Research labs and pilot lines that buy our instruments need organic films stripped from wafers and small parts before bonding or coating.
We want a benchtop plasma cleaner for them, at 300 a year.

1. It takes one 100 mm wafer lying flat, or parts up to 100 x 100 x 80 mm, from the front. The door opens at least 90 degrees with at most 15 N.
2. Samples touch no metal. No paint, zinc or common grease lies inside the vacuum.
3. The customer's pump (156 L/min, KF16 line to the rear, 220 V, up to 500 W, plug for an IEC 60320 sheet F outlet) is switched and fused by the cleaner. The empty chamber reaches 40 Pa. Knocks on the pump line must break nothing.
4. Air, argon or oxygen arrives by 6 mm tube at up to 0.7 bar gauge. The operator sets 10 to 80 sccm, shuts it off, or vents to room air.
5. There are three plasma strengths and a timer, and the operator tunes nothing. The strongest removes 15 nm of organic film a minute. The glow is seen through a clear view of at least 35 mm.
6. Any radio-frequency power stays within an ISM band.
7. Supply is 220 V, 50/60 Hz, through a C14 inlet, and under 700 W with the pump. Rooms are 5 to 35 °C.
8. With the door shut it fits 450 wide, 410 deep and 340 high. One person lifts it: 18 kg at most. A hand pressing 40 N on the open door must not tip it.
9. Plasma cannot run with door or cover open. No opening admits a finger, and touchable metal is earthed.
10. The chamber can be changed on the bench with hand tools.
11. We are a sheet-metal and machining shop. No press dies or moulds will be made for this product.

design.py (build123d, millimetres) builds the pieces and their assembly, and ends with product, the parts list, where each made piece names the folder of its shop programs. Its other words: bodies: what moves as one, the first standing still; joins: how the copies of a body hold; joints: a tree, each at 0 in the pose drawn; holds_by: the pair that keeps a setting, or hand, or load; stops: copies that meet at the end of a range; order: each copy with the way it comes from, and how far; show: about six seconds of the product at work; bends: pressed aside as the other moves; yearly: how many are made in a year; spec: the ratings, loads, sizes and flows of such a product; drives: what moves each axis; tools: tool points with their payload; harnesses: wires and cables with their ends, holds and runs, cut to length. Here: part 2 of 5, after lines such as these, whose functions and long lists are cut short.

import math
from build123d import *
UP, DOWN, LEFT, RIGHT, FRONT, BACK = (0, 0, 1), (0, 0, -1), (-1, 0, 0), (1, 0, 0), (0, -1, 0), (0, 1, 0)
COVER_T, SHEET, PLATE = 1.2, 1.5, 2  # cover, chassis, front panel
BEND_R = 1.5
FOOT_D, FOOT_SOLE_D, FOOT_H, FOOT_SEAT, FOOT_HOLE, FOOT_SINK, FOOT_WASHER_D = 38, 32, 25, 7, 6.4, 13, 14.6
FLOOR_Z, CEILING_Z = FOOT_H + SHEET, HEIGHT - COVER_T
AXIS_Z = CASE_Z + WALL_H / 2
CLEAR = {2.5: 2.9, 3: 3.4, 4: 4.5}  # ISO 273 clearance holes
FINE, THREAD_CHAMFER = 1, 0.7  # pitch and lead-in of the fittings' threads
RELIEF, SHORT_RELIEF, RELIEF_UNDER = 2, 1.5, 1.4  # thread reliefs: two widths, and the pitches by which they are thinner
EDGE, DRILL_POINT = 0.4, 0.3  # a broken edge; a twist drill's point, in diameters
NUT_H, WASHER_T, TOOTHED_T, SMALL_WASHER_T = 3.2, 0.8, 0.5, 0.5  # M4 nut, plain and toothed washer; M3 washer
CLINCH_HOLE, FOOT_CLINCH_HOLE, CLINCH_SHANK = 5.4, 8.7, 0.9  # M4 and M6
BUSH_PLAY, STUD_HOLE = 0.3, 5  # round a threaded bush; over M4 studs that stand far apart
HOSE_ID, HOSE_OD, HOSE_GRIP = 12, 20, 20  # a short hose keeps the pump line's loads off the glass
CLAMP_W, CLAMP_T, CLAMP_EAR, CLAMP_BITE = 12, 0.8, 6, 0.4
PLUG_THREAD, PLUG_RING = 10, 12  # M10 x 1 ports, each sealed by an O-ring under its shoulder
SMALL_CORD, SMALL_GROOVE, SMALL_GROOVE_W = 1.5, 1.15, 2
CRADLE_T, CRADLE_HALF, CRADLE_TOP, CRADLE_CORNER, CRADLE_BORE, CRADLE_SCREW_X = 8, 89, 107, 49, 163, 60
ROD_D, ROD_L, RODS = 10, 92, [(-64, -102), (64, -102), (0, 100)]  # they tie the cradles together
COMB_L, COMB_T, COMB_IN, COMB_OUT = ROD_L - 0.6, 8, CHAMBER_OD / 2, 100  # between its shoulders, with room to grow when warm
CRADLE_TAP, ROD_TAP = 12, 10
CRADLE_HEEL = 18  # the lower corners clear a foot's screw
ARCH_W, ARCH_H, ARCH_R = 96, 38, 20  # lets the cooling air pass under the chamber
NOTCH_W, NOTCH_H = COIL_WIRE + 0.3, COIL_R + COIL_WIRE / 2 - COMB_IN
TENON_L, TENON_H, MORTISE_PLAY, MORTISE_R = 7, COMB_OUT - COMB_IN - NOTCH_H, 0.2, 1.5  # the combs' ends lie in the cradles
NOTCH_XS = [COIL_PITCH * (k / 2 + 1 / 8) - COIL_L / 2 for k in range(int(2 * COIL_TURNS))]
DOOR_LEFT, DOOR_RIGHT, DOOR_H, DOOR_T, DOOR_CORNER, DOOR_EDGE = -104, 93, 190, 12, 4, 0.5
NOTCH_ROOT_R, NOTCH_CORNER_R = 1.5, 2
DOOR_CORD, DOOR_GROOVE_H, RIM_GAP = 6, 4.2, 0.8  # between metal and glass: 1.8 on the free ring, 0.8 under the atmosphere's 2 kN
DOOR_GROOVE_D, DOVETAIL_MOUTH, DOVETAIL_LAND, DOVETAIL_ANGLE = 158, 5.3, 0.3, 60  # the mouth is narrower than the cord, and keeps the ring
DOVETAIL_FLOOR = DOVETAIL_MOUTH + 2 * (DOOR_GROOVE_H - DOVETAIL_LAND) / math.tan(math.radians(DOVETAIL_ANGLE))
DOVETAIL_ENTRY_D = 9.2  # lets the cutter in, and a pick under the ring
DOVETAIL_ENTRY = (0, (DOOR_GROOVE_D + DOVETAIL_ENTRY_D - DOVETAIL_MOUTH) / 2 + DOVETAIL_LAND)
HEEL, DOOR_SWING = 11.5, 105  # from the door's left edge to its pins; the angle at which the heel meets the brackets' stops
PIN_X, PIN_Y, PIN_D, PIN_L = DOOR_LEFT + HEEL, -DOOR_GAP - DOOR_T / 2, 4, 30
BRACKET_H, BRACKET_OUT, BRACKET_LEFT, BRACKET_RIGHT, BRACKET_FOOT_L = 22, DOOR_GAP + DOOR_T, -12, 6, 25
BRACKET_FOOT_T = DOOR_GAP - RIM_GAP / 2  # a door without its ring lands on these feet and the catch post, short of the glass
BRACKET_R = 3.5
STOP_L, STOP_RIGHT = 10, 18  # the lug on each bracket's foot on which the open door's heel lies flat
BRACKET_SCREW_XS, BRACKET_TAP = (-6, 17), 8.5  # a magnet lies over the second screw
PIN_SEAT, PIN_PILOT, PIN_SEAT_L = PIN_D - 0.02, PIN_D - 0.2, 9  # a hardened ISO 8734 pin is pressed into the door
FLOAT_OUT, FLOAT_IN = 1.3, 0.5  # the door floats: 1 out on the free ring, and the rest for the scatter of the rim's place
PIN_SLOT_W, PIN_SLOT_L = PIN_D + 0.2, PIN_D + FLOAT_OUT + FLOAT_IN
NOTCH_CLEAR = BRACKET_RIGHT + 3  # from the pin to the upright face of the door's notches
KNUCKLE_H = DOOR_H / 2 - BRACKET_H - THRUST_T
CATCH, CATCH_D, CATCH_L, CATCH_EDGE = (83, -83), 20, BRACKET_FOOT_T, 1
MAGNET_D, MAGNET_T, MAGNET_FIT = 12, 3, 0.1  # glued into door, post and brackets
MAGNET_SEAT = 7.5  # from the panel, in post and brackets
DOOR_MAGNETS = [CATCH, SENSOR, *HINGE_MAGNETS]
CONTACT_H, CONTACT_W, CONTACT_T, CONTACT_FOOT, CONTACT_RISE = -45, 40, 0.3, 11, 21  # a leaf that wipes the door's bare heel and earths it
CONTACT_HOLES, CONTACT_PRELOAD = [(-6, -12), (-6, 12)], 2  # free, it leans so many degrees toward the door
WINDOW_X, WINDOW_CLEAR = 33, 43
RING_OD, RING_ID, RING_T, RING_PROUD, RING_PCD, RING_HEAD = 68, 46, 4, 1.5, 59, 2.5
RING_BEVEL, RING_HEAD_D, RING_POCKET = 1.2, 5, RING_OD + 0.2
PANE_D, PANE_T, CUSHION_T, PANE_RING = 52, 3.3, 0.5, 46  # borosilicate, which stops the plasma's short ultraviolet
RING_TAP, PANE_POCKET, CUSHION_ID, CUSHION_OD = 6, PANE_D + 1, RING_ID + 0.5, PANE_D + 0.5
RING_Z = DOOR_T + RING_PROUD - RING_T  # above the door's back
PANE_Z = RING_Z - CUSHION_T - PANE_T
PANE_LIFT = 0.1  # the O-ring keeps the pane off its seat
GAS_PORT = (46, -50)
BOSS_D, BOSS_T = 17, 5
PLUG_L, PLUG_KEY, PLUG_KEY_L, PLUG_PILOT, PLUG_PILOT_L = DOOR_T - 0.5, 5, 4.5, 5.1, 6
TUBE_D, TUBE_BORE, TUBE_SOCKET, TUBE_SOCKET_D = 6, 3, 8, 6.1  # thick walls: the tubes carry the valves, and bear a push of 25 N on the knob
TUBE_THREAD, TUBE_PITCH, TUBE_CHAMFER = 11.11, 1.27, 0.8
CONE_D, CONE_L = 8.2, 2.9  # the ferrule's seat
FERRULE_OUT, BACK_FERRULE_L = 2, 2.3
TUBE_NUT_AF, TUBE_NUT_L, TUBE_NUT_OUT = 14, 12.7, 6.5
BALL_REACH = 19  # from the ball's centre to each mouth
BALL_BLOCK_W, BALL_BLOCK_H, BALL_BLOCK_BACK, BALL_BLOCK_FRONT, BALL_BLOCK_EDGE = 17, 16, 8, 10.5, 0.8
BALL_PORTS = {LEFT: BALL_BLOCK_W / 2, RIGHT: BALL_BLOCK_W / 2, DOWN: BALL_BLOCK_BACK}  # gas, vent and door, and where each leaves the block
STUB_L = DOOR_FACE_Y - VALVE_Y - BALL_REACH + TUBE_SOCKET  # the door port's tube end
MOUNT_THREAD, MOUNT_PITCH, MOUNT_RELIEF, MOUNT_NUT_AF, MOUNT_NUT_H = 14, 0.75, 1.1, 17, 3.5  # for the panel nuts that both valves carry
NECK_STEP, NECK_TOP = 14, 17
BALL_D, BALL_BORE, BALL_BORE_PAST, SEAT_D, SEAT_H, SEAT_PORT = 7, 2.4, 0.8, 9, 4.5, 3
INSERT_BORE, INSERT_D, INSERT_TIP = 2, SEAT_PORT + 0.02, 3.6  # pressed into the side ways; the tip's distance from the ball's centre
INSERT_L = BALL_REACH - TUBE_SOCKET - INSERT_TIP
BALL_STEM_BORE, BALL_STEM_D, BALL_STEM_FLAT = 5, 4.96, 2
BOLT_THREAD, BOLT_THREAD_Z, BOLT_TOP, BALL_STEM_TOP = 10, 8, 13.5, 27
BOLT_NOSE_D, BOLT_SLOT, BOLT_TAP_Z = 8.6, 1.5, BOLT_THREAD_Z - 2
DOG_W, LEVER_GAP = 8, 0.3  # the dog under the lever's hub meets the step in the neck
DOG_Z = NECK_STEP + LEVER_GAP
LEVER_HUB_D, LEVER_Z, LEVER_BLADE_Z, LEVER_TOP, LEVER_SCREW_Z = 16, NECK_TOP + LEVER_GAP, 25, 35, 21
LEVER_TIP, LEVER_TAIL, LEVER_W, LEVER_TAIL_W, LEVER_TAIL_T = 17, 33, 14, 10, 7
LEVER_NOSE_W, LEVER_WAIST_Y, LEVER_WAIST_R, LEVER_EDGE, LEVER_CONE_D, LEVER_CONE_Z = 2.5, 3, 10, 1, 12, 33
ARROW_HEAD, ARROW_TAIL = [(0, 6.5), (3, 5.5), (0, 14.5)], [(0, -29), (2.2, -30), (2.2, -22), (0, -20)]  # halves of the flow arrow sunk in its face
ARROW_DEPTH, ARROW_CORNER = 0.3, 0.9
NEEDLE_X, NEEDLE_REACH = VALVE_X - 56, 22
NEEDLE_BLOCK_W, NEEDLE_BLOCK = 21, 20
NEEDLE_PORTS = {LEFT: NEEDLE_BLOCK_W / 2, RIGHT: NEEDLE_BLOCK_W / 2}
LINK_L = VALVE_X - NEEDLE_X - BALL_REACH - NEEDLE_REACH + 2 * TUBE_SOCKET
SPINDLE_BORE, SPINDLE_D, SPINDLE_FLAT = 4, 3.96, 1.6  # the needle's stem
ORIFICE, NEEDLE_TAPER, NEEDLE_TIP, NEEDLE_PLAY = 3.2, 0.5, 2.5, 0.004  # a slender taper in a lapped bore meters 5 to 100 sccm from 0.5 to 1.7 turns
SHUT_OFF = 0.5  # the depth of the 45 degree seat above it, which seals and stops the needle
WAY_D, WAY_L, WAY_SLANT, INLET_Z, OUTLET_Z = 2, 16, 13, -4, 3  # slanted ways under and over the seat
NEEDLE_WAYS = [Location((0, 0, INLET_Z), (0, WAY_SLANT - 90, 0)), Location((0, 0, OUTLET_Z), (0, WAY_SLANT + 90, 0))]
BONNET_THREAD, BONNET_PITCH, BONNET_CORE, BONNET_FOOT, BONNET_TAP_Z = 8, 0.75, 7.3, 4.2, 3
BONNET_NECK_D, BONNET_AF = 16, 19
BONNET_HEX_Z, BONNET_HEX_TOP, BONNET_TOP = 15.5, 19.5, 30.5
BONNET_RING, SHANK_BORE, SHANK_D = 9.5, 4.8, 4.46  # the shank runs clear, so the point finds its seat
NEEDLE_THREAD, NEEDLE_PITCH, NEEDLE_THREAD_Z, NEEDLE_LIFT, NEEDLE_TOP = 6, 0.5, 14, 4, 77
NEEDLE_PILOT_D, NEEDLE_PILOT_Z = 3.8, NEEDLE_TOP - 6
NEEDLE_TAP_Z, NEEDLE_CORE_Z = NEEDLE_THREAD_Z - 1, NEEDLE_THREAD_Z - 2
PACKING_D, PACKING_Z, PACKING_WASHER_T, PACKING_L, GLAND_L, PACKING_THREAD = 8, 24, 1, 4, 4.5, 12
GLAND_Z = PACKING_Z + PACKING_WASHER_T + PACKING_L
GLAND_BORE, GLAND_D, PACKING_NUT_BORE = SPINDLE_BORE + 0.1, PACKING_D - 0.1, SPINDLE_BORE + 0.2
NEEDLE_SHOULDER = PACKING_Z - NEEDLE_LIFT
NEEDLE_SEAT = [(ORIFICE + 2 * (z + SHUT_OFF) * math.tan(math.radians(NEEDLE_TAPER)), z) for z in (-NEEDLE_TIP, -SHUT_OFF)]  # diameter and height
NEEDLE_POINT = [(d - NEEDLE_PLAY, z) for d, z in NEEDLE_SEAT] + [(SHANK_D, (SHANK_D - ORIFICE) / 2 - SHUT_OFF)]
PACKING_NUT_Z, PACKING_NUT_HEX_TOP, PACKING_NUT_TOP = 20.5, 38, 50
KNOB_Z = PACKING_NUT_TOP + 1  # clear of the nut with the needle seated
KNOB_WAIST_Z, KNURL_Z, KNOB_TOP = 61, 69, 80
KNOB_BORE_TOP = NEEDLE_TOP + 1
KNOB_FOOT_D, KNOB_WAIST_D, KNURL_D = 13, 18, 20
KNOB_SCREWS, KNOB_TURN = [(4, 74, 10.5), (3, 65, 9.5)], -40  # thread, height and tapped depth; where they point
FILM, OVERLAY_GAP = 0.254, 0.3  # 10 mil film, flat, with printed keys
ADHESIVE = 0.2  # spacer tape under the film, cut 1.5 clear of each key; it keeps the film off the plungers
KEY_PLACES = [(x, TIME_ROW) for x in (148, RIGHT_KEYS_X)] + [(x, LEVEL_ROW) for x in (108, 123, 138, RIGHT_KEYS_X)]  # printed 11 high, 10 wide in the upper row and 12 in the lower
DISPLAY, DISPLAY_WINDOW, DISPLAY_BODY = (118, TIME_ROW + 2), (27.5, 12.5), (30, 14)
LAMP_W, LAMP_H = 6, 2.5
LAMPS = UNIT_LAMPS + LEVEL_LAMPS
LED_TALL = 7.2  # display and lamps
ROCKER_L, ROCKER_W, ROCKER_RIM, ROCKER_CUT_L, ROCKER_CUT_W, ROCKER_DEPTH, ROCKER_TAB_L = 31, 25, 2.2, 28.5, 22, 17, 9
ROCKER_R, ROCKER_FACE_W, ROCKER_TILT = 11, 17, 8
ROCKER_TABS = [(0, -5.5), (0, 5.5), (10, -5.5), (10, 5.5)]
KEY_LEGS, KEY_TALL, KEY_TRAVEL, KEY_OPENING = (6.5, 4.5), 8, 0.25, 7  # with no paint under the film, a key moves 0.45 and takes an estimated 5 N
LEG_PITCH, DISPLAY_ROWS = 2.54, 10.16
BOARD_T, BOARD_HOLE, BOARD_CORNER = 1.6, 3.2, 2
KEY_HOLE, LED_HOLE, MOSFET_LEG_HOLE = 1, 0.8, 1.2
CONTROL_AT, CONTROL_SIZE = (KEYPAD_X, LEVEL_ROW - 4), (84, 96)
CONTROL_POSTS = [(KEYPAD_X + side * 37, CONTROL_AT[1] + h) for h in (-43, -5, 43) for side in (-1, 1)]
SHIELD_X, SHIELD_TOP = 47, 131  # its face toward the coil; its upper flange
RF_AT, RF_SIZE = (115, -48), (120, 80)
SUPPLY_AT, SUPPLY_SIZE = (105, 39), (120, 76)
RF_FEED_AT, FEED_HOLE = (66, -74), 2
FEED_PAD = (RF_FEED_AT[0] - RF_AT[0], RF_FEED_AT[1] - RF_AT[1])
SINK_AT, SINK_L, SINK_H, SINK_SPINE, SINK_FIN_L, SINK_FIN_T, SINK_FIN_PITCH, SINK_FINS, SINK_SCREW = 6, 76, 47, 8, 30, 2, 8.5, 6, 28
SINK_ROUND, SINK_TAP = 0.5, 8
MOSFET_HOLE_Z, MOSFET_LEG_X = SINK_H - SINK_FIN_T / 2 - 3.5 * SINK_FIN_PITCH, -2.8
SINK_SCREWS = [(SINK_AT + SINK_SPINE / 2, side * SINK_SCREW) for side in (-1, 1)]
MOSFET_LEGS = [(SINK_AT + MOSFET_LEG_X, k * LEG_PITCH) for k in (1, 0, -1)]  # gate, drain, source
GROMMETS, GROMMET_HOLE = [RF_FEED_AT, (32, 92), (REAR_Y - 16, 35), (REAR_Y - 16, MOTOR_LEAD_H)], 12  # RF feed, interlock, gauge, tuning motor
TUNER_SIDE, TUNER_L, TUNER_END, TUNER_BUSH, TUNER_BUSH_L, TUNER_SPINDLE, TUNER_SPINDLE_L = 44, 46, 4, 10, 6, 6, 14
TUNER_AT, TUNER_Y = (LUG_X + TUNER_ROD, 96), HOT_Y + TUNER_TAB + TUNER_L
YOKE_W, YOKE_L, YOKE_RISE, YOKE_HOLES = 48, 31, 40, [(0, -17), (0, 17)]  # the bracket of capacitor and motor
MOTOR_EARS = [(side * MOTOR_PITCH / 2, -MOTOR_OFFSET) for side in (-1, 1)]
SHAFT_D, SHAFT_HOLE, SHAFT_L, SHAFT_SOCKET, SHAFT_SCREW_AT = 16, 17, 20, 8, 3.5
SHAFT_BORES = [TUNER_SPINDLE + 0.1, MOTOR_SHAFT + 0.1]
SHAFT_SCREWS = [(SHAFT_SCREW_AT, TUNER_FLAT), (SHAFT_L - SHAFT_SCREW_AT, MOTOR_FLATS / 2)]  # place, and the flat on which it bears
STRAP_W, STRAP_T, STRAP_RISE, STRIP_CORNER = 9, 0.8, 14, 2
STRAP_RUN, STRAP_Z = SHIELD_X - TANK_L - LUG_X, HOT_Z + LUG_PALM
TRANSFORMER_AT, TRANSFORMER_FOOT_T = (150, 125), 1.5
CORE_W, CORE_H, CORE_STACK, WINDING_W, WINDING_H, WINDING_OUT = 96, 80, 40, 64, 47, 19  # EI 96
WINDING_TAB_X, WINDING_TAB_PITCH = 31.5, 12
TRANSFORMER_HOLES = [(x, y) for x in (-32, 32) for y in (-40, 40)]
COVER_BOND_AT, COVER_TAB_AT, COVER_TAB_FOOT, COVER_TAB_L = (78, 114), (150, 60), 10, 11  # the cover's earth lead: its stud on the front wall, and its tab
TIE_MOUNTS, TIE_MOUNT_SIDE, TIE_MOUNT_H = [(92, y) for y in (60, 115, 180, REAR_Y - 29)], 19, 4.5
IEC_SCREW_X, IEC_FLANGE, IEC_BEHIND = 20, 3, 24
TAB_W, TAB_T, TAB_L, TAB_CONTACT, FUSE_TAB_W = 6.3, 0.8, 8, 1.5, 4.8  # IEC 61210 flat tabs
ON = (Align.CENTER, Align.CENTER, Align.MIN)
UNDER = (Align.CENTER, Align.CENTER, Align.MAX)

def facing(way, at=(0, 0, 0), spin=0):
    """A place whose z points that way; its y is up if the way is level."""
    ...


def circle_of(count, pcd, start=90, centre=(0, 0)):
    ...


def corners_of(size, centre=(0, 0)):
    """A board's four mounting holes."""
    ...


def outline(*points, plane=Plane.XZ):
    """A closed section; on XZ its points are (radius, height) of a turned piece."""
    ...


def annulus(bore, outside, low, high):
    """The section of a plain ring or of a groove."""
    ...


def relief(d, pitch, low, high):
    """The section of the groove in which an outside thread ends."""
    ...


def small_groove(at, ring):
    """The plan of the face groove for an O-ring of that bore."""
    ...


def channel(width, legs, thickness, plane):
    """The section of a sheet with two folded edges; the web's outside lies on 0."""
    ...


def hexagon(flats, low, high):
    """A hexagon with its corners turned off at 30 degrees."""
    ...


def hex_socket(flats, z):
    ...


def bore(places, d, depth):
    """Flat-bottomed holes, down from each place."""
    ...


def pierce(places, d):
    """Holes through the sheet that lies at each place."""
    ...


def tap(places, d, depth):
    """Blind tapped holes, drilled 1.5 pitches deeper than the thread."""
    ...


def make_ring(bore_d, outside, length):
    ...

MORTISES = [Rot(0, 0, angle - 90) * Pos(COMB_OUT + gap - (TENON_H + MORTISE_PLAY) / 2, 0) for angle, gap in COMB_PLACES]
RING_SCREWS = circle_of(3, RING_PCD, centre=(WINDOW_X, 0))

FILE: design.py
def make_cradle():
    foot = FLOOR_Z - AXIS_Z
    with BuildPart() as cradle:
        with BuildSketch() as plate:
            with Locations((0, foot)):
                Rectangle(2 * CRADLE_HALF, CRADLE_TOP - foot, align=(Align.CENTER, Align.MIN))
            chamfer(plate.vertices().group_by(Axis.Y)[-1], CRADLE_CORNER)
            chamfer(plate.vertices().group_by(Axis.Y)[0], CRADLE_HEEL)
            with Locations((0, foot)):
                RectangleRounded(ARCH_W, 2 * ARCH_H, ARCH_R, mode=Mode.SUBTRACT)
            Circle(CRADLE_BORE / 2, mode=Mode.SUBTRACT)
            with Locations(*RODS):
                Circle(CLEAR[4] / 2, mode=Mode.SUBTRACT)
            with Locations(*MORTISES):
                Rectangle(TENON_H + MORTISE_PLAY, COMB_T + MORTISE_PLAY, mode=Mode.SUBTRACT)
                with GridLocations(TENON_H + MORTISE_PLAY - 2 * MORTISE_R, COMB_T + MORTISE_PLAY, 2, 2):  # the cutter runs out past each corner
                    Circle(MORTISE_R, mode=Mode.SUBTRACT)
        extrude(amount=CRADLE_T / 2, both=True)
        tap([facing(FRONT, (side * CRADLE_SCREW_X, foot, 0)) for side in (-1, 1)], 4, CRADLE_TAP)
    return cradle.part


def make_comb():  # notched at every half pitch, so that one comb suits all four places
    with BuildPart() as comb:
        with BuildSketch():
            Rectangle(COMB_L, COMB_OUT - COMB_IN, align=(Align.CENTER, Align.MIN))
            with Locations((0, NOTCH_H)):
                Rectangle(COMB_L + 2 * TENON_L, TENON_H, align=(Align.CENTER, Align.MIN))
            with Locations(*[(x, NOTCH_H / 2) for x in NOTCH_XS]):
                Rectangle(NOTCH_W, NOTCH_H, mode=Mode.SUBTRACT)
        extrude(amount=COMB_T / 2, both=True)
    return comb.part


def make_tie_rod():
    with BuildPart() as rod:
        Cylinder(ROD_D / 2, ROD_L)
        tap([facing(way, Vector(way) * ROD_L / 2) for way in (DOWN, UP)], 4, ROD_TAP)
    return rod.part


def folded_strip(foot, rise, width, thickness):
    """A strip with one square bend and clipped corners; the bend's outside lies on the origin."""
    with BuildPart() as strip:
        with BuildSketch(Plane.XZ) as section:
            Rectangle(foot, thickness, align=(Align.MAX, Align.MIN))
            Rectangle(thickness, rise, align=(Align.MAX, Align.MIN))
            fillet(section.vertices().sort_by_distance((-thickness, thickness))[0], BEND_R)
            fillet(section.vertices().sort_by_distance((0, 0))[0], BEND_R + thickness)
        extrude(amount=width / 2, both=True)
        chamfer(strip.edges().filter_by(Axis.Z).group_by(Axis.X)[0] + strip.edges().filter_by(Axis.X).group_by(Axis.Z)[-1], STRIP_CORNER)
    return strip.part


def make_tank_strap():  # from the coil's hot lug to the fixed capacitor
    strip = folded_strip(STRAP_RUN + STRAP_W / 2, STRAP_RISE + STRAP_W / 2, STRAP_W, STRAP_T)
    with BuildPart() as strap:
        with Locations((STRAP_RUN, 0)):
            add(strip)
        pierce([facing(UP), facing(RIGHT, (STRAP_RUN, 0, STRAP_RISE))], CLEAR[4])
    return strap.part


def make_tuner_bracket():
    axis = SHIELD_X - TUNER_AT[0]
    with BuildPart() as bracket:
        extrude(channel(YOKE_L, YOKE_RISE, SHEET, Plane.XZ), YOKE_W / 2, both=True)
        chamfer(bracket.edges().filter_by(Axis.X).group_by(Axis.Z)[-1], STRIP_CORNER)
        pierce(YOKE_HOLES, STUD_HOLE)
        pierce([facing(RIGHT, (YOKE_L / 2, 0, axis))], TUNER_BUSH + BUSH_PLAY)
        pierce([facing(LEFT, (-YOKE_L / 2, 0, axis))], SHAFT_HOLE)
        pierce([facing(LEFT, (-YOKE_L / 2, along, axis - across)) for along, across in MOTOR_EARS], CLEAR[3])
    return bracket.part


def make_tuning_shaft():  # couples the motor to the capacitor
    with BuildPart() as shaft:
        revolve(annulus(SHAFT_BORES[1], SHAFT_D, 0, SHAFT_L), Axis.Z)
        chamfer(shaft.faces().sort_by(Axis.Z)[0].outer_wire().edges(), EDGE)
        bore([facing(DOWN)], SHAFT_BORES[0], SHAFT_SOCKET)
        bore([facing(BACK, (0, SHAFT_D / 2, z)) for z, _ in SHAFT_SCREWS], 3, SHAFT_D / 2)
    return shaft.part


# ---------------------------------------------------------------- Door

def door_plate():
    with BuildSketch() as plate:
        with Locations((DOOR_RIGHT, 0)):
            Rectangle(DOOR_RIGHT - PIN_X - NOTCH_CLEAR, DOOR_H, align=(Align.MAX, Align.CENTER))
            Rectangle(DOOR_RIGHT - DOOR_LEFT, 2 * KNUCKLE_H, align=(Align.MAX, Align.CENTER))
        notches = plate.vertices().group_by(Axis.X)[1].sort_by(Axis.Y)
        fillet(notches[1:3], NOTCH_ROOT_R)
        fillet([plate.vertices().sort_by_distance(notches[end])[0] for end in (0, -1)], NOTCH_CORNER_R)
        fillet(plate.vertices().group_by(Axis.X)[-1], DOOR_CORNER)
    return plate.sketch


def dovetail():
    """The section of the door ring's groove."""
    flank = [(DOVETAIL_MOUTH / 2, 0), (DOVETAIL_MOUTH / 2, DOVETAIL_LAND), (DOVETAIL_FLOOR / 2, DOOR_GROOVE_H)]
    return outline(*[(DOOR_GROOVE_D / 2 + side * half, z) for side in (1, -1) for half, z in flank[::side]])


def make_door():
    window = [(WINDOW_X, 0, DOOR_T)]
    with BuildPart() as door:
        extrude(door_plate(), DOOR_T)
        chamfer(door.faces().sort_by(Axis.Z)[-1].edges(), DOOR_EDGE)
        revolve(dovetail(), Axis.Z, mode=Mode.SUBTRACT)
        bore([facing(DOWN, (*DOVETAIL_ENTRY, 0))], DOVETAIL_ENTRY_D, DOOR_GROOVE_H)
        bore(window, RING_POCKET, DOOR_T - RING_Z)
        bore(window, PANE_POCKET, DOOR_T - PANE_Z + PANE_LIFT)
        bore(window, WINDOW_CLEAR, DOOR_T)
        for at, ring in (((WINDOW_X, 0, PANE_Z), PANE_RING), ((*GAS_PORT, DOOR_T), PLUG_RING)):
            extrude(small_groove(at, ring), -SMALL_GROOVE, mode=Mode.SUBTRACT)
        tap([(x, h, RING_Z) for x, h in RING_SCREWS], 2.5, RING_TAP)
        bore([(*GAS_PORT, DOOR_T)], PLUG_THREAD, DOOR_T)
        bore([facing(DOWN, (*at, 0)) for at in DOOR_MAGNETS], MAGNET_D + MAGNET_FIT, MAGNET_T)
        seats = [facing(way, (PIN_X, way[1] * KNUCKLE_H, DOOR_T / 2)) for way in (FRONT, BACK)]
        bore(seats, PIN_SEAT, PIN_SEAT_L)
        with Locations(*seats), Locations((0, 0, -PIN_SEAT_L)):
            Cone(0, PIN_PILOT / 2, DRILL_POINT * PIN_PILOT, align=UNDER, mode=Mode.SUBTRACT)
    return door.part


def stop_x(z):
    """Where the open door's back lies at that distance from the panel, measured from the pin."""
    lean = math.radians(DOOR_SWING - 90)
    return DOOR_T / 2 / math.cos(lean) - (PIN_Y + z) * math.tan(lean)


def stop_section():
    return outline((stop_x(0), 0), (STOP_RIGHT, 0), (STOP_RIGHT, BRACKET_FOOT_T), (stop_x(BRACKET_FOOT_T), BRACKET_FOOT_T))


def make_hinge_bracket():
    magnet = [(BRACKET_SCREW_XS[1], 0, BRACKET_FOOT_T)]
    with BuildPart() as bracket:
        with BuildSketch(Plane.XZ) as side:
            with Locations((BRACKET_LEFT, 0)):
                Rectangle(BRACKET_RIGHT - BRACKET_LEFT, BRACKET_OUT, align=Align.MIN)
                Rectangle(BRACKET_FOOT_L - BRACKET_LEFT, BRACKET_FOOT_T, align=Align.MIN)
            fillet(side.vertices().sort_by_distance((BRACKET_RIGHT, BRACKET_OUT))[0], BRACKET_R)
            fillet(side.vertices().sort_by_distance((BRACKET_RIGHT, BRACKET_FOOT_T))[0], BRACKET_R)
            with Locations((0, (FLOAT_OUT - FLOAT_IN) / 2 - PIN_Y)):
                SlotOverall(PIN_SLOT_L, PIN_SLOT_W, rotation=90, mode=Mode.SUBTRACT)
        extrude(amount=BRACKET_H / 2, both=True)
        extrude(stop_section(), BRACKET_H / 2 + STOP_L, BACK)
        tap([facing(DOWN, (BRACKET_SCREW_XS[0], 0, 0))], 4, BRACKET_TAP)
        bore(magnet, MAGNET_D + MAGNET_FIT, BRACKET_FOOT_T - MAGNET_SEAT)
        bore(magnet, 4, BRACKET_FOOT_T)
    return bracket.part


def make_upper_hinge_bracket():
    return mirror(make_hinge_bracket(), Plane.XZ)


def make_door_contact():
    with BuildPart() as contact:
        add(folded_strip(CONTACT_FOOT, CONTACT_RISE, CONTACT_W, CONTACT_T))
        pierce(CONTACT_HOLES, CLEAR[4])
    return contact.part


def make_catch_post():
    with BuildPart() as post:
        Cylinder(CATCH_D / 2, CATCH_L, align=ON)
        chamfer(post.edges().sort_by(Axis.Z)[-1], CATCH_EDGE)
        bore([(0, 0, CATCH_L)], MAGNET_D + MAGNET_FIT, CATCH_L - MAGNET_SEAT)
        bore([(0, 0, CATCH_L)], 4, CATCH_L)
    return post.part


def make_window_ring():
    screws = [(x, y, RING_T) for x, y in circle_of(3, RING_PCD)]
    with BuildPart() as ring:
        revolve(annulus(RING_ID, RING_OD, 0, RING_T), Axis.Z)
        chamfer(ring.faces().sort_by(Axis.Z)[-1].inner_wires()[0].edges(), RING_BEVEL)
        chamfer(ring.faces().sort_by(Axis.Z)[-1].outer_wire().edges(), EDGE)
        bore(screws, CLEAR[2.5], RING_T)
        bore(screws, RING_HEAD_D, RING_HEAD)
    return ring.part


def make_window():
    with BuildPart() as pane:
        Cylinder(PANE_D / 2, PANE_T, align=ON)
    return pane.part


def make_window_cushion():
    return make_ring(CUSHION_ID, CUSHION_OD, CUSHION_T)


def make_door_port():
    with BuildPart() as port:
        Cylinder(BOSS_D / 2, BOSS_T, align=ON)
        Cylinder(PLUG_THREAD / 2, PLUG_L, align=UNDER)
        chamfer([port.edges().sort_by(Axis.Z)[end] for end in (0, -1)], THREAD_CHAMFER)
        revolve(relief(PLUG_THREAD, FINE, -RELIEF, 0), Axis.Z, mode=Mode.SUBTRACT)
        Cylinder(TUBE_D / 2, STUB_L, align=ON)  # 6 mm tube end
        bore([(0, 0, STUB_L)], TUBE_BORE, STUB_L + PLUG_L)
        bore([facing(DOWN, (0, 0, -PLUG_L))], PLUG_PILOT, PLUG_PILOT_L)
        extrude(hex_socket(PLUG_KEY, -PLUG_L), PLUG_KEY_L, mode=Mode.SUBTRACT)  # tightened from the door's back
    return port.part


# ---------------------------------------------------------------- Valves

def tube_end(root, reach):
    """The threaded boss of a 6 mm ferrule joint, from the valve's block to its mouth."""
    with BuildPart() as boss:
        Cylinder(TUBE_THREAD / 2, reach, align=ON)
        chamfer(boss.edges().sort_by(Axis.Z)[-1], TUBE_CHAMFER)
        revolve(relief(TUBE_THREAD, TUBE_PITCH, root, root + RELIEF), Axis.Z, mode=Mode.SUBTRACT)
    return boss.part


def tube_socket(reach):
    """The room for the tube and its front ferrule."""
    r = TUBE_SOCKET_D / 2
    with BuildPart() as room:
        revolve(outline((0, reach - TUBE_SOCKET), (r, reach - TUBE_SOCKET), (r, reach - CONE_L), (CONE_D / 2, reach), (0, reach)), Axis.Z)
    return room.part


def make_ball_valve_body():
    ports = [(facing(way), tube_end(root, BALL_REACH)) for way, root in BALL_PORTS.items()]
    socket = tube_socket(BALL_REACH)
    with BuildPart() as body:
        with Locations((0, 0, -BALL_BLOCK_BACK)):
            Box(BALL_BLOCK_W, BALL_BLOCK_H, BALL_BLOCK_BACK + BALL_BLOCK_FRONT, align=ON)
        chamfer(body.edges().filter_by(Axis.Z), BALL_BLOCK_EDGE)
        Cylinder(MOUNT_THREAD / 2, NECK_TOP, align=ON)
        chamfer(body.edges().sort_by(Axis.Z)[-1], EDGE)
        revolve(relief(MOUNT_THREAD, MOUNT_PITCH, BALL_BLOCK_FRONT, BALL_BLOCK_FRONT + MOUNT_RELIEF), Axis.Z, mode=Mode.SUBTRACT)
        for place, boss in ports:
            with Locations(place):
                add(boss)
        with Locations(*map(facing, BALL_PORTS)):
            add(socket, mode=Mode.SUBTRACT)
            Cylinder(BALL_BORE / 2, BALL_REACH, align=ON, mode=Mode.SUBTRACT)
        Cylinder(SEAT_PORT / 2, 2 * BALL_REACH, rotation=(0, 90, 0), mode=Mode.SUBTRACT)
        bore([(0, 0, NECK_TOP)], SEAT_D, NECK_TOP + SEAT_H)
        bore([(0, 0, NECK_TOP)], BOLT_THREAD, NECK_TOP - BOLT_TAP_Z)
        with Locations((0, DOG_W / 2, NECK_STEP)):  # the step stops the lever's dog after a quarter turn each way
            Box(MOUNT_THREAD, MOUNT_THREAD, NECK_TOP - NECK_STEP, align=(Align.CENTER, Align.MAX, Align.MIN), mode=Mode.SUBTRACT)
    return body.part


def make_ball_stem():
    with BuildPart() as stem:
        Sphere(BALL_D / 2)
        Cylinder(BALL_STEM_D / 2, BALL_STEM_TOP, align=ON)
        chamfer(stem.edges().sort_by(Axis.Z)[-1], EDGE)
        bore([facing(way, Vector(way) * BALL_D / 2) for way in (DOWN, BACK)], BALL_BORE, BALL_D / 2 + BALL_BORE_PAST)  # the L bore opens toward the pointer
        with Locations((0, -BALL_STEM_FLAT, LEVER_Z)):
            Box(BALL_STEM_D, BALL_STEM_D, BALL_STEM_TOP, align=(Align.CENTER, Align.MAX, Align.MIN), mode=Mode.SUBTRACT)
    return stem.part


def make_ball_seat():  # two of them, face to face, shut the ball in and pack its stem
    with BuildPart() as seat:
        revolve(annulus(BALL_STEM_BORE, SEAT_D, 0, SEAT_H), Axis.Z)
        Sphere(BALL_D / 2, rotation=(0, 0, 90), mode=Mode.SUBTRACT)
        Cylinder(SEAT_PORT / 2, 2 * SEAT_D, rotation=(0, 90, 0), mode=Mode.SUBTRACT)
    return seat.part


def make_port_insert():  # reaches into the seats' side port, so that neither bolt nor ball can turn them
    return make_ring(INSERT_BORE, INSERT_D, INSERT_L)


def make_packing_bolt():
    with BuildPart() as bolt:
        revolve(annulus(BALL_STEM_BORE, BOLT_THREAD, BOLT_THREAD_Z, BOLT_TOP), Axis.Z)
        chamfer(bolt.edges().filter_by(GeomType.CIRCLE).group_by(SortBy.RADIUS)[-1], THREAD_CHAMFER)
        revolve(annulus(BALL_STEM_BORE, BOLT_NOSE_D, SEAT_H, BOLT_THREAD_Z), Axis.Z)
        with Locations((0, 0, BOLT_TOP)):
            Box(BOLT_THREAD, BOLT_SLOT, BOLT_SLOT, align=UNDER, mode=Mode.SUBTRACT)  # for a forked driver
    return bolt.part


def lever_blade():
    half = [(LEVER_NOSE_W / 2, LEVER_TIP), (LEVER_W / 2, LEVER_WAIST_Y), (LEVER_TAIL_W / 2, -LEVER_TAIL)]
    with BuildSketch(Plane.XY.offset(LEVER_BLADE_Z)) as blade:
        Polygon(*reversed(half), *[(-x, y) for x, y in half], align=None)
        fillet(blade.vertices().group_by(Axis.Y)[1], LEVER_WAIST_R)
    return blade.sketch


def lever_dog():
    with BuildSketch(Plane.XY.offset(DOG_Z)) as dog:
        Circle(DOG_W / 2)
        Rectangle(DOG_W, LEVER_HUB_D, align=(Align.CENTER, Align.MAX))
        Circle(LEVER_HUB_D / 2, mode=Mode.INTERSECT)
    return dog.sketch


def lever_arrow():
    with BuildSketch(Plane.XY.offset(LEVER_TOP)) as arrow:
        for half in (ARROW_HEAD, ARROW_TAIL):
            Polygon(*half, *[(-x, y) for x, y in half[-2:0:-1]], align=None)
        fillet(arrow.vertices(), ARROW_CORNER)  # the cutter's radius
    return arrow.sketch

def make_lever():
    with BuildPart() as lever:
        extrude(lever_blade(), LEVER_TOP - LEVER_BLADE_Z, UP)
        chamfer(lever.faces().sort_by(Axis.Z)[-1].edges(), LEVER_EDGE)
        underside = outline((-LEVER_HUB_D / 2, LEVER_BLADE_Z), (-LEVER_TAIL, LEVER_BLADE_Z), (-LEVER_TAIL, LEVER_TOP - LEVER_TAIL_T), plane=Plane.YZ)
        extrude(underside, LEVER_W, both=True, mode=Mode.SUBTRACT)
        revolve(outline((0, LEVER_Z), (LEVER_HUB_D / 2, LEVER_Z), (LEVER_HUB_D / 2, LEVER_BLADE_Z), (LEVER_CONE_D / 2, LEVER_CONE_Z), (0, LEVER_CONE_Z)), Axis.Z)
        extrude(lever_dog(), LEVER_Z - DOG_Z, UP)
        extrude(lever_arrow(), ARROW_DEPTH, DOWN, mode=Mode.SUBTRACT)
        bore([facing(DOWN, (0, 0, DOG_Z))], BALL_STEM_BORE, BALL_STEM_TOP - DOG_Z)
        bore([facing(FRONT, (0, -LEVER_HUB_D / 2, LEVER_SCREW_Z))], 3, LEVER_HUB_D / 2)
    return lever.part


def make_link_tube():
    return make_ring(TUBE_BORE, TUBE_D, LINK_L)


def make_needle_valve_body():
    top = (0, 0, NEEDLE_BLOCK / 2)
    boss, socket = tube_end(NEEDLE_BLOCK_W / 2, NEEDLE_REACH), tube_socket(NEEDLE_REACH)
    with BuildPart() as body:
        Box(NEEDLE_BLOCK_W, NEEDLE_BLOCK, NEEDLE_BLOCK)
        chamfer(body.edges().filter_by(Axis.X), EDGE)
        with Locations(*map(facing, NEEDLE_PORTS)):
            add(boss)
            add(socket, mode=Mode.SUBTRACT)
        bore([top], BONNET_THREAD, NEEDLE_BLOCK / 2 - BONNET_TAP_Z)
        bore([top], BONNET_CORE, NEEDLE_BLOCK / 2)
        extrude(small_groove(top, BONNET_RING), -SMALL_GROOVE, mode=Mode.SUBTRACT)
        revolve(outline((0, INLET_Z - WAY_D), (NEEDLE_SEAT[0][0] / 2, INLET_Z - WAY_D), *[(d / 2, z) for d, z in NEEDLE_SEAT], (ORIFICE / 2 + SHUT_OFF, 0), (0, 0)), Axis.Z, mode=Mode.SUBTRACT)
        with Locations(*NEEDLE_WAYS), Locations((0, 0, WAY_L)):
            Cylinder(WAY_D / 2, WAY_L, align=UNDER, mode=Mode.SUBTRACT)
    return body.part


def make_bonnet():
    seat, top = NEEDLE_BLOCK / 2, [(0, 0, BONNET_TOP)]
    with BuildPart() as bonnet:
        revolve(outline((0, BONNET_FOOT), (BONNET_THREAD / 2, BONNET_FOOT), (BONNET_THREAD / 2, seat), (BONNET_NECK_D / 2, seat), (BONNET_NECK_D / 2, BONNET_HEX_TOP),
                        (PACKING_THREAD / 2, BONNET_HEX_TOP), (PACKING_THREAD / 2, BONNET_TOP), (0, BONNET_TOP)), Axis.Z)
        chamfer([bonnet.edges().filter_by(GeomType.CIRCLE).sort_by(Axis.Z)[end] for end in (0, -1)], THREAD_CHAMFER)
        add(hexagon(BONNET_AF, BONNET_HEX_Z, BONNET_HEX_TOP))
        revolve(relief(BONNET_THREAD, BONNET_PITCH, seat - SHORT_RELIEF, seat), Axis.Z, mode=Mode.SUBTRACT)
        revolve(relief(PACKING_THREAD, FINE, BONNET_HEX_TOP, BONNET_HEX_TOP + SHORT_RELIEF), Axis.Z, mode=Mode.SUBTRACT)
        bore(top, PACKING_D, BONNET_TOP - PACKING_Z)
        bore(top, NEEDLE_THREAD, BONNET_TOP - NEEDLE_TAP_Z)
        bore(top, NEEDLE_THREAD - NEEDLE_PITCH, BONNET_TOP - NEEDLE_CORE_Z)
        bore(top, SHANK_BORE, BONNET_TOP)
    return bonnet.part


def make_needle():  # its thread runs in PFPE grease, which bears oxygen
    with BuildPart() as needle:
        revolve(outline((0, -NEEDLE_TIP), *[(d / 2, z) for d, z in NEEDLE_POINT], (SHANK_D / 2, NEEDLE_THREAD_Z), (NEEDLE_THREAD / 2, NEEDLE_THREAD_Z),
                        (NEEDLE_THREAD / 2, NEEDLE_SHOULDER), (SPINDLE_D / 2, NEEDLE_SHOULDER), (SPINDLE_D / 2, NEEDLE_TOP), (0, NEEDLE_TOP)), Axis.Z)
        revolve(annulus(NEEDLE_PILOT_D, SPINDLE_D, NEEDLE_PILOT_Z, NEEDLE_TOP), Axis.Z, mode=Mode.SUBTRACT)  # leads the packing on
        rims = needle.edges().filter_by(GeomType.CIRCLE)
        chamfer([*rims.group_by(SortBy.RADIUS)[-1], rims.sort_by(Axis.Z)[-1]], EDGE)
        with Locations((SPINDLE_FLAT, 0, KNOB_WAIST_Z)):
            Box(SPINDLE_D, SPINDLE_D, NEEDLE_TOP, align=(Align.MIN, Align.CENTER, Align.MIN), mode=Mode.SUBTRACT)
    return needle.part


def make_packing_washer():  # also the needle's upper stop
    return make_ring(GLAND_BORE, GLAND_D, PACKING_WASHER_T)


def make_packing():
    return make_ring(SPINDLE_D, PACKING_D, PACKING_L)


def make_gland():
    return make_ring(GLAND_BORE, GLAND_D, GLAND_L)


def make_packing_nut():
    with BuildPart() as nut:
        with Locations((0, 0, PACKING_NUT_TOP)):
            Cylinder(MOUNT_THREAD / 2, PACKING_NUT_TOP - PACKING_NUT_HEX_TOP, align=UNDER)
        chamfer(nut.edges().sort_by(Axis.Z)[-1], THREAD_CHAMFER)
        revolve(relief(MOUNT_THREAD, MOUNT_PITCH, PACKING_NUT_HEX_TOP, PACKING_NUT_HEX_TOP + MOUNT_RELIEF), Axis.Z, mode=Mode.SUBTRACT)
        add(hexagon(BONNET_AF, PACKING_NUT_Z, PACKING_NUT_HEX_TOP))
        bore([facing(DOWN, (0, 0, PACKING_NUT_Z))], PACKING_THREAD, GLAND_Z + GLAND_L - PACKING_NUT_Z)
        bore([(0, 0, PACKING_NUT_TOP)], PACKING_NUT_BORE, PACKING_NUT_TOP)
    return nut.part


def make_knob():  # the knurl on its largest diameter is drawn plain
    with BuildPart() as knob:
        revolve(outline((0, KNOB_Z), (KNOB_FOOT_D / 2, KNOB_Z), (KNOB_WAIST_D / 2, KNOB_WAIST_Z), (KNOB_WAIST_D / 2, KNURL_Z),
                        (KNURL_D / 2, KNURL_Z), (KNURL_D / 2, KNOB_TOP), (0, KNOB_TOP)), Axis.Z)
        chamfer(knob.edges().filter_by(GeomType.CIRCLE).group_by(SortBy.RADIUS)[-1], EDGE)
        bore([facing(DOWN, (0, 0, KNOB_Z))], SPINDLE_BORE, KNOB_BORE_TOP - KNOB_Z)
        for d, z, depth in KNOB_SCREWS:
            tap([facing(RIGHT, (KNURL_D / 2, 0, z))], d, depth)
    return knob.part


# ---------------------------------------------------------------- Boards and heat sink

def make_control_board():
    with BuildPart() as board:
        with BuildSketch():
            RectangleRounded(*CONTROL_SIZE, BOARD_CORNER)
            with Locations((-CONTROL_AT[0], -CONTROL_AT[1])):
                with Locations(*CONTROL_POSTS):
                    Circle(BOARD_HOLE / 2, mode=Mode.SUBTRACT)
                with Locations(*KEY_PLACES), GridLocations(*KEY_LEGS, 2, 2):
                    Circle(KEY_HOLE / 2, mode=Mode.SUBTRACT)
                with Locations(*LAMPS), GridLocations(LEG_PITCH, 0, 2, 1):
                    Circle(LED_HOLE / 2, mode=Mode.SUBTRACT)
                with Locations(DISPLAY), GridLocations(LEG_PITCH, DISPLAY_ROWS, 6, 2):
                    Circle(LED_HOLE / 2, mode=Mode.SUBTRACT)
        extrude(amount=BOARD_T)
    return board.part


def make_supply_board():
    with BuildPart() as board:
        with BuildSketch():
            RectangleRounded(*SUPPLY_SIZE, BOARD_CORNER)
        extrude(amount=BOARD_T)
        pierce(corners_of(SUPPLY_SIZE), BOARD_HOLE)
    return board.part


def make_rf_board():
    with BuildPart() as board:
        with BuildSketch():
            RectangleRounded(*RF_SIZE, BOARD_CORNER)
        extrude(amount=BOARD_T)
        pierce(corners_of(RF_SIZE) + SINK_SCREWS, BOARD_HOLE)
        pierce(MOSFET_LEGS, MOSFET_LEG_HOLE)
        pierce([FEED_PAD], FEED_HOLE)
    return board.part


def make_heat_sink():
    with BuildPart() as sink:
        with BuildSketch(Plane.XZ) as section:
            Rectangle(SINK_SPINE, SINK_H, align=Align.MIN)
            with Locations(*[(SINK_SPINE, SINK_H - k * SINK_FIN_PITCH) for k in range(SINK_FINS)]):
                Rectangle(SINK_FIN_L, SINK_FIN_T, align=(Align.MIN, Align.MAX))
            fillet(section.vertices(), SINK_ROUND)
        extrude(amount=SINK_L / 2, both=True)
        tap([facing(DOWN, (SINK_SPINE / 2, side * SINK_SCREW, 0)) for side in (-1, 1)], 3, SINK_TAP)
        bore([facing(LEFT, (0, 0, MOSFET_HOLE_Z))], 3, SINK_SPINE)
    return sink.part


# ---------------------------------------------------------------- Standard parts

def shank(d, length):
    return outline((0, 0), (0, -length), (0.38 * d, -length), (d / 2, 0.12 * d - length), (d / 2, 0))


def make_button_screw(length):  # ISO 7380, M4
    with BuildPart() as screw:
        with BuildSketch(Plane.XZ):
            with BuildLine():
                Polyline((1.55, 2.2), (0, 2.2), (0, 0), (3.8, 0), (3.8, 0.33))
                RadiusArc((3.8, 0.33), (1.55, 2.2), -4.4)
            make_face()
        revolve(axis=Axis.Z)
        revolve(shank(4, length), Axis.Z)
        extrude(hex_socket(2.5, 2.2), -1.4, mode=Mode.SUBTRACT)
    return screw.part


def make_cap_screw(d, length):  # ISO 4762
    head, key = {2.5: (4.5, 2), 4: (7, 3)}[d]
    with BuildPart() as screw:
        Cylinder(head / 2, d, align=ON)
        chamfer(screw.edges().sort_by(Axis.Z)[-1], d / 10)
        revolve(shank(d, length), Axis.Z)
        extrude(hex_socket(key, d), -0.55 * d, mode=Mode.SUBTRACT)
    return screw.part


def make_pan_screw(d, length):  # ISO 7045
    head, high = {3: (5.6, 2.4), 4: (8, 3.1), 6: (12, 4.6)}[d]
    with BuildPart() as screw:
        Cylinder(head / 2, high, align=ON)
        fillet(screw.edges().sort_by(Axis.Z)[-1], high / 2)
        revolve(shank(d, length), Axis.Z)
        with Locations(Pos(0, 0, high), Pos(0, 0, high) * Rot(0, 0, 90)):
            Box(d, d / 5, high / 2, align=UNDER, mode=Mode.SUBTRACT)
    return screw.part


def make_countersunk_screw(length):  # ISO 10642, M3
    with BuildPart() as screw:
        Cone(1.5, 3.36, 1.86, align=UNDER)
        revolve(shank(3, length), Axis.Z)
        extrude(hex_socket(2, 0), -1.3, mode=Mode.SUBTRACT)
    return screw.part


def make_set_screw(d, length):  # ISO 4026
    with BuildPart() as screw:
        revolve(shank(d, length), Axis.Z)
        extrude(hex_socket(d / 2, 0), -d / 2, mode=Mode.SUBTRACT)
    return screw.part


def make_nut(d, flats, high):
    with BuildPart() as nut:
        add(hexagon(flats, 0, high))
        bore([(0, 0, high)], d, high)
    return nut.part


def make_lock_nut(d):  # ISO 10511
    flats, body, high = {3: (5.5, 2.4, 3.9), 4: (7, 2.9, 5)}[d]
    with BuildPart() as nut:
        Cylinder(0.95 * flats / 2, high, align=ON)
        fillet(nut.edges().sort_by(Axis.Z)[-1], d / 8)
        add(hexagon(flats, 0, body))
        bore([(0, 0, high)], d, high)
    return nut.part


def make_toothed_washer():  # DIN 6797 A, M4, pressed flat
    with BuildPart() as washer:
        with BuildSketch():
            Circle(4)
            Circle(2.15, mode=Mode.SUBTRACT)
            with PolarLocations(4, 8):
                Rectangle(2, 1.2, mode=Mode.SUBTRACT)
        extrude(amount=TOOTHED_T)
    return washer.part


def make_clinch_nut(d):
    body, high, hole = {4: (7.9, 2, CLINCH_HOLE), 6: (11, 4, FOOT_CLINCH_HOLE)}[d]
    with BuildPart() as nut:
        Cylinder(body / 2, high, align=ON)
        Cylinder(hole / 2, CLINCH_SHANK, align=UNDER)
        bore([(0, 0, high)], d, high + CLINCH_SHANK)
    return nut.part


def make_stud(d, length):
    with BuildPart() as stud:
        Cylinder(d / 2, length, align=ON)
        chamfer(stud.edges().sort_by(Axis.Z)[-1], 0.12 * d)
    return stud.part


def make_hinge_pin():  # ISO 8734
    with BuildPart() as pin:
        Cylinder(PIN_D / 2, PIN_L, align=ON)
        chamfer(pin.edges().filter_by(GeomType.CIRCLE), EDGE)
    return pin.part


def make_o_ring(bore_d, cord):  # drawn round, into the faces that squeeze it
    with BuildPart() as ring:
        Torus((bore_d + cord) / 2, cord / 2)
    return ring.part


def make_magnet():
    with BuildPart() as magnet:
        Cylinder(MAGNET_D / 2, MAGNET_T, align=ON)
        chamfer(magnet.edges().filter_by(GeomType.CIRCLE), 0.2)
    return magnet.part


def make_tube_nut():  # its origin lies in the mouth of the port
    low = TUBE_NUT_OUT - TUBE_NUT_L
    with BuildPart() as nut:
        Cylinder(TUBE_NUT_AF / 2 - 0.4, TUBE_NUT_OUT, align=ON)
        chamfer(nut.edges().sort_by(Axis.Z)[-1], 0.8)
        add(hexagon(TUBE_NUT_AF, low, TUBE_NUT_OUT - 2.5))
        bore([facing(DOWN, (0, 0, low))], TUBE_THREAD, FERRULE_OUT + BACK_FERRULE_L - low)
        bore([(0, 0, TUBE_NUT_OUT)], TUBE_D + 0.2, TUBE_NUT_L)
    return nut.part


def make_front_ferrule():
    with BuildPart() as ferrule:
        revolve(outline((TUBE_D / 2, -CONE_L), (TUBE_D / 2 + 0.05, -CONE_L), (CONE_D / 2, 0), (4.4, 0.8), (4.4, FERRULE_OUT), (TUBE_D / 2, FERRULE_OUT)), Axis.Z)
    return ferrule.part


def make_foot():
    washer = make_foot_washer()
    with BuildPart() as foot:
        Cone(FOOT_SOLE_D / 2, FOOT_D / 2, FOOT_H, align=UNDER)
        fillet(foot.edges().sort_by(Axis.Z)[0], 2.3)
        bore([(0, 0, 0)], FOOT_HOLE, FOOT_H)
        bore([(0, 0, -FOOT_SEAT)], FOOT_SINK, FOOT_H)
        add(washer, mode=Mode.SUBTRACT)  # moulded in
    return foot.part


def make_foot_washer():
    with BuildPart() as washer:
        revolve(annulus(FOOT_HOLE, FOOT_WASHER_D, -FOOT_SEAT, 1 - FOOT_SEAT), Axis.Z)
    return washer.part


def make_grommet():
    with BuildPart() as grommet:
        with Locations((0, 0, 1), (0, 0, -SHEET - 1)):
            Cylinder(8, 2)
        fillet(grommet.edges().filter_by(GeomType.CIRCLE), 0.8)
        Cylinder(GROMMET_HOLE / 2, SHEET, align=UNDER)
        bore([(0, 0, 2)], 8, SHEET + 4)
        fillet(grommet.edges(Select.LAST).filter_by(GeomType.CIRCLE), EDGE)
    return grommet.part


def make_hose_clamp():  # drawn into the hose that it squeezes
    r = (HOSE_OD - CLAMP_BITE) / 2
    with BuildPart() as clamp:
        revolve(annulus(2 * r, 2 * (r + CLAMP_T), -CLAMP_W / 2, CLAMP_W / 2), Axis.Z)
        with PolarLocations(r + (CLAMP_T + CLAMP_EAR) / 2, 2, 60, 120):
            Box(CLAMP_EAR, CLAMP_T, CLAMP_W / 2)
    return clamp.part


def make_earth_tab():  # spot-welded by its foot
    with BuildPart() as tab:
        Box(TAB_W, TAB_T, COVER_TAB_L, align=ON)
        Box(TAB_W, COVER_TAB_FOOT, TAB_T, align=(Align.CENTER, Align.MIN, Align.MIN))
    return tab.part


def make_tie_mount():
    with BuildPart() as mount:
        Box(TIE_MOUNT_SIDE, TIE_MOUNT_SIDE, 1.5, align=ON)
        Box(8, 8, TIE_MOUNT_H, align=ON)
        with Locations((0, 0, 1.5)):
            Box(8, 4, 1.7, align=ON, mode=Mode.SUBTRACT)
    return mount.part


# ---------------------------------------------------------------- Bought units

def make_rocker_housing():
    end, panel = ROCKER_CUT_L / 2, SHEET + ADHESIVE + FILM
    with BuildPart() as housing:
        Box(ROCKER_L, ROCKER_W, ROCKER_RIM, align=ON)
        chamfer(housing.faces().sort_by(Axis.Z)[-1].edges(), 0.8)
        Box(ROCKER_CUT_L - 0.3, ROCKER_CUT_W - 0.3, ROCKER_DEPTH, align=UNDER)
        for side in (-1, 1):  # snap wedges
            extrude(outline((side * (end - 0.2), -panel), (side * (end + 0.5), -panel), (side * (end - 0.2), -11)), 4.8, both=True)
        with Locations((0, 0, -5.6)):
            Box(2 * ROCKER_R + 0.4, ROCKER_FACE_W + 0.4, ROCKER_L, align=ON, mode=Mode.SUBTRACT)
        with Locations(facing(FRONT, (0, 0, ROCKER_RIM / 2))):
            Cylinder(0.65, ROCKER_FACE_W + 2.1, mode=Mode.SUBTRACT)
        with Locations(*[(x, y, -ROCKER_DEPTH) for x, y in ROCKER_TABS]):
            Box(TAB_W, TAB_T, ROCKER_TAB_L, align=UNDER)
    return housing.part


def make_rocker():
    r, dip, crest = ROCKER_R, 3.2, 5.6
    with BuildPart() as rocker:
        Cylinder(r, ROCKER_FACE_W, rotation=(90, 0, 0))
        extrude(outline((0, dip), (r, crest), (r, -2), (-r, -2), (-r, crest)), ROCKER_FACE_W, both=True, mode=Mode.INTERSECT)
        Cylinder(0.6, ROCKER_FACE_W + 2, rotation=(90, 0, 0))
    return rocker.part


def make_key_switch():
    with BuildPart() as body:
        Box(6, 6, 3.5, align=ON)
        bore([(0, 0, 3.5)], 3.7, 1.3)
        with Locations((0, 0, 1.3)):
            with GridLocations(*KEY_LEGS, 2, 2):
                Box(0.3, 0.7, 4.8, align=UNDER)
            with GridLocations(0, KEY_LEGS[1], 1, 2):
                Box(KEY_LEGS[0], 0.7, 0.3, align=UNDER)
    return body.part


def make_key_button():
    with BuildPart() as button:
        with Locations((0, 0, KEY_TALL)):
            Cylinder(1.75, KEY_TALL - 2.2 - KEY_TRAVEL, align=UNDER)
        chamfer(button.edges().sort_by(Axis.Z)[-1], 0.15)
    return button.part


def make_display():
    with BuildPart() as display:
        Box(*DISPLAY_BODY, LED_TALL, align=ON)
        with BuildSketch(Plane.XY.offset(LED_TALL)), GridLocations(6.6, 0, 4, 1):  # four digits of seven segments
            with GridLocations(0, 4.1, 1, 3):
                Rectangle(2.9, 0.8)
            with GridLocations(4, 4.1, 2, 2):
                Rectangle(0.8, 3.2)
        extrude(amount=-0.15, mode=Mode.SUBTRACT)
        with GridLocations(LEG_PITCH, DISPLAY_ROWS, 6, 2):
            Cylinder(0.25, 3, align=UNDER)
    return display.part


def make_lamp():
    with BuildPart() as lamp:
        with BuildSketch():
            SlotOverall(LAMP_W - 0.2, LAMP_H - 0.2)
        extrude(amount=LED_TALL)
        with GridLocations(LEG_PITCH, 0, 2, 1):
            Cylinder(0.25, 3, align=UNDER)
    return lamp.part


def make_mosfet():  # TO-220F; its back lies on x = 0
    with BuildPart() as mosfet:
        with Locations((0, 0, MOSFET_HOLE_Z - 12.6)):
            Box(2.6, 10, 16, align=(Align.MAX, Align.CENTER, Align.MIN))
            Box(4.6, 10, 9.2, align=(Align.MAX, Align.CENTER, Align.MIN))
            with Locations((MOSFET_LEG_X, 0)), GridLocations(0, LEG_PITCH, 1, 3):
                Box(0.5, 0.8, 7, align=UNDER)
        bore([facing(RIGHT, (0, 0, MOSFET_HOLE_Z))], 3.2, 5)
    return mosfet.part


def make_transformer_core():
    with BuildPart() as core:
        with Locations((0, 0, TRANSFORMER_FOOT_T)):
            Box(CORE_STACK, CORE_W, CORE_H, align=ON)
        with Locations((0, 0, TRANSFORMER_FOOT_T + CORE_H / 2)):
            Box(CORE_STACK, WINDING_W, WINDING_H, mode=Mode.SUBTRACT)
            Box(CORE_STACK, CORE_W / 3, WINDING_H)
        with BuildSketch():
            RectangleRounded(CORE_STACK + 2 * WINDING_OUT, CORE_W, 3)
        extrude(amount=TRANSFORMER_FOOT_T)
        pierce(TRANSFORMER_HOLES, STUD_HOLE)
    return core.part


def make_transformer_winding():
    with BuildPart() as winding:
        with BuildSketch():
            RectangleRounded(CORE_STACK + 2 * WINDING_OUT, WINDING_W, 12)
            Rectangle(CORE_STACK, CORE_W / 3, mode=Mode.SUBTRACT)
        extrude(amount=WINDING_H / 2, both=True)
        with Locations((0, 0, WINDING_H / 2)), GridLocations(2 * WINDING_TAB_X, WINDING_TAB_PITCH, 2, 2):  # primary at the right, secondary at the left
            Box(TAB_W, TAB_T, TAB_L, align=ON)
    return winding.part


def iec_body(cut):
    """Flange, screw lugs and body of a screwed IEC 60320 connector."""
    with BuildPart() as body:
        with BuildSketch():
            RectangleRounded(cut[0] + 3.5, cut[1] + 4, 2)
            SlotOverall(2 * IEC_SCREW_X + 10, 12)
        extrude(amount=IEC_FLANGE)
        with BuildSketch():
            RectangleRounded(cut[0] - 0.4, cut[1] - 0.4, 2.3)
        extrude(amount=-IEC_BEHIND)
        with Locations((-IEC_SCREW_X, 0, IEC_FLANGE), (IEC_SCREW_X, 0, IEC_FLANGE)):
            CounterSinkHole(CLEAR[3] / 2, 3.36, counter_sink_angle=90)
    return body.part


IEC_POLES = [(-7, -2), (7, -2), (0, 2)]  # live, neutral, earth
IEC_MOUTH = [(-12.3, -8.3), (12.3, -8.3), (12.3, 3.3), (7.3, 8.3), (-7.3, 8.3), (-12.3, 3.3)]
INLET_RISE = 5  # the mouth stands above the fuse drawer
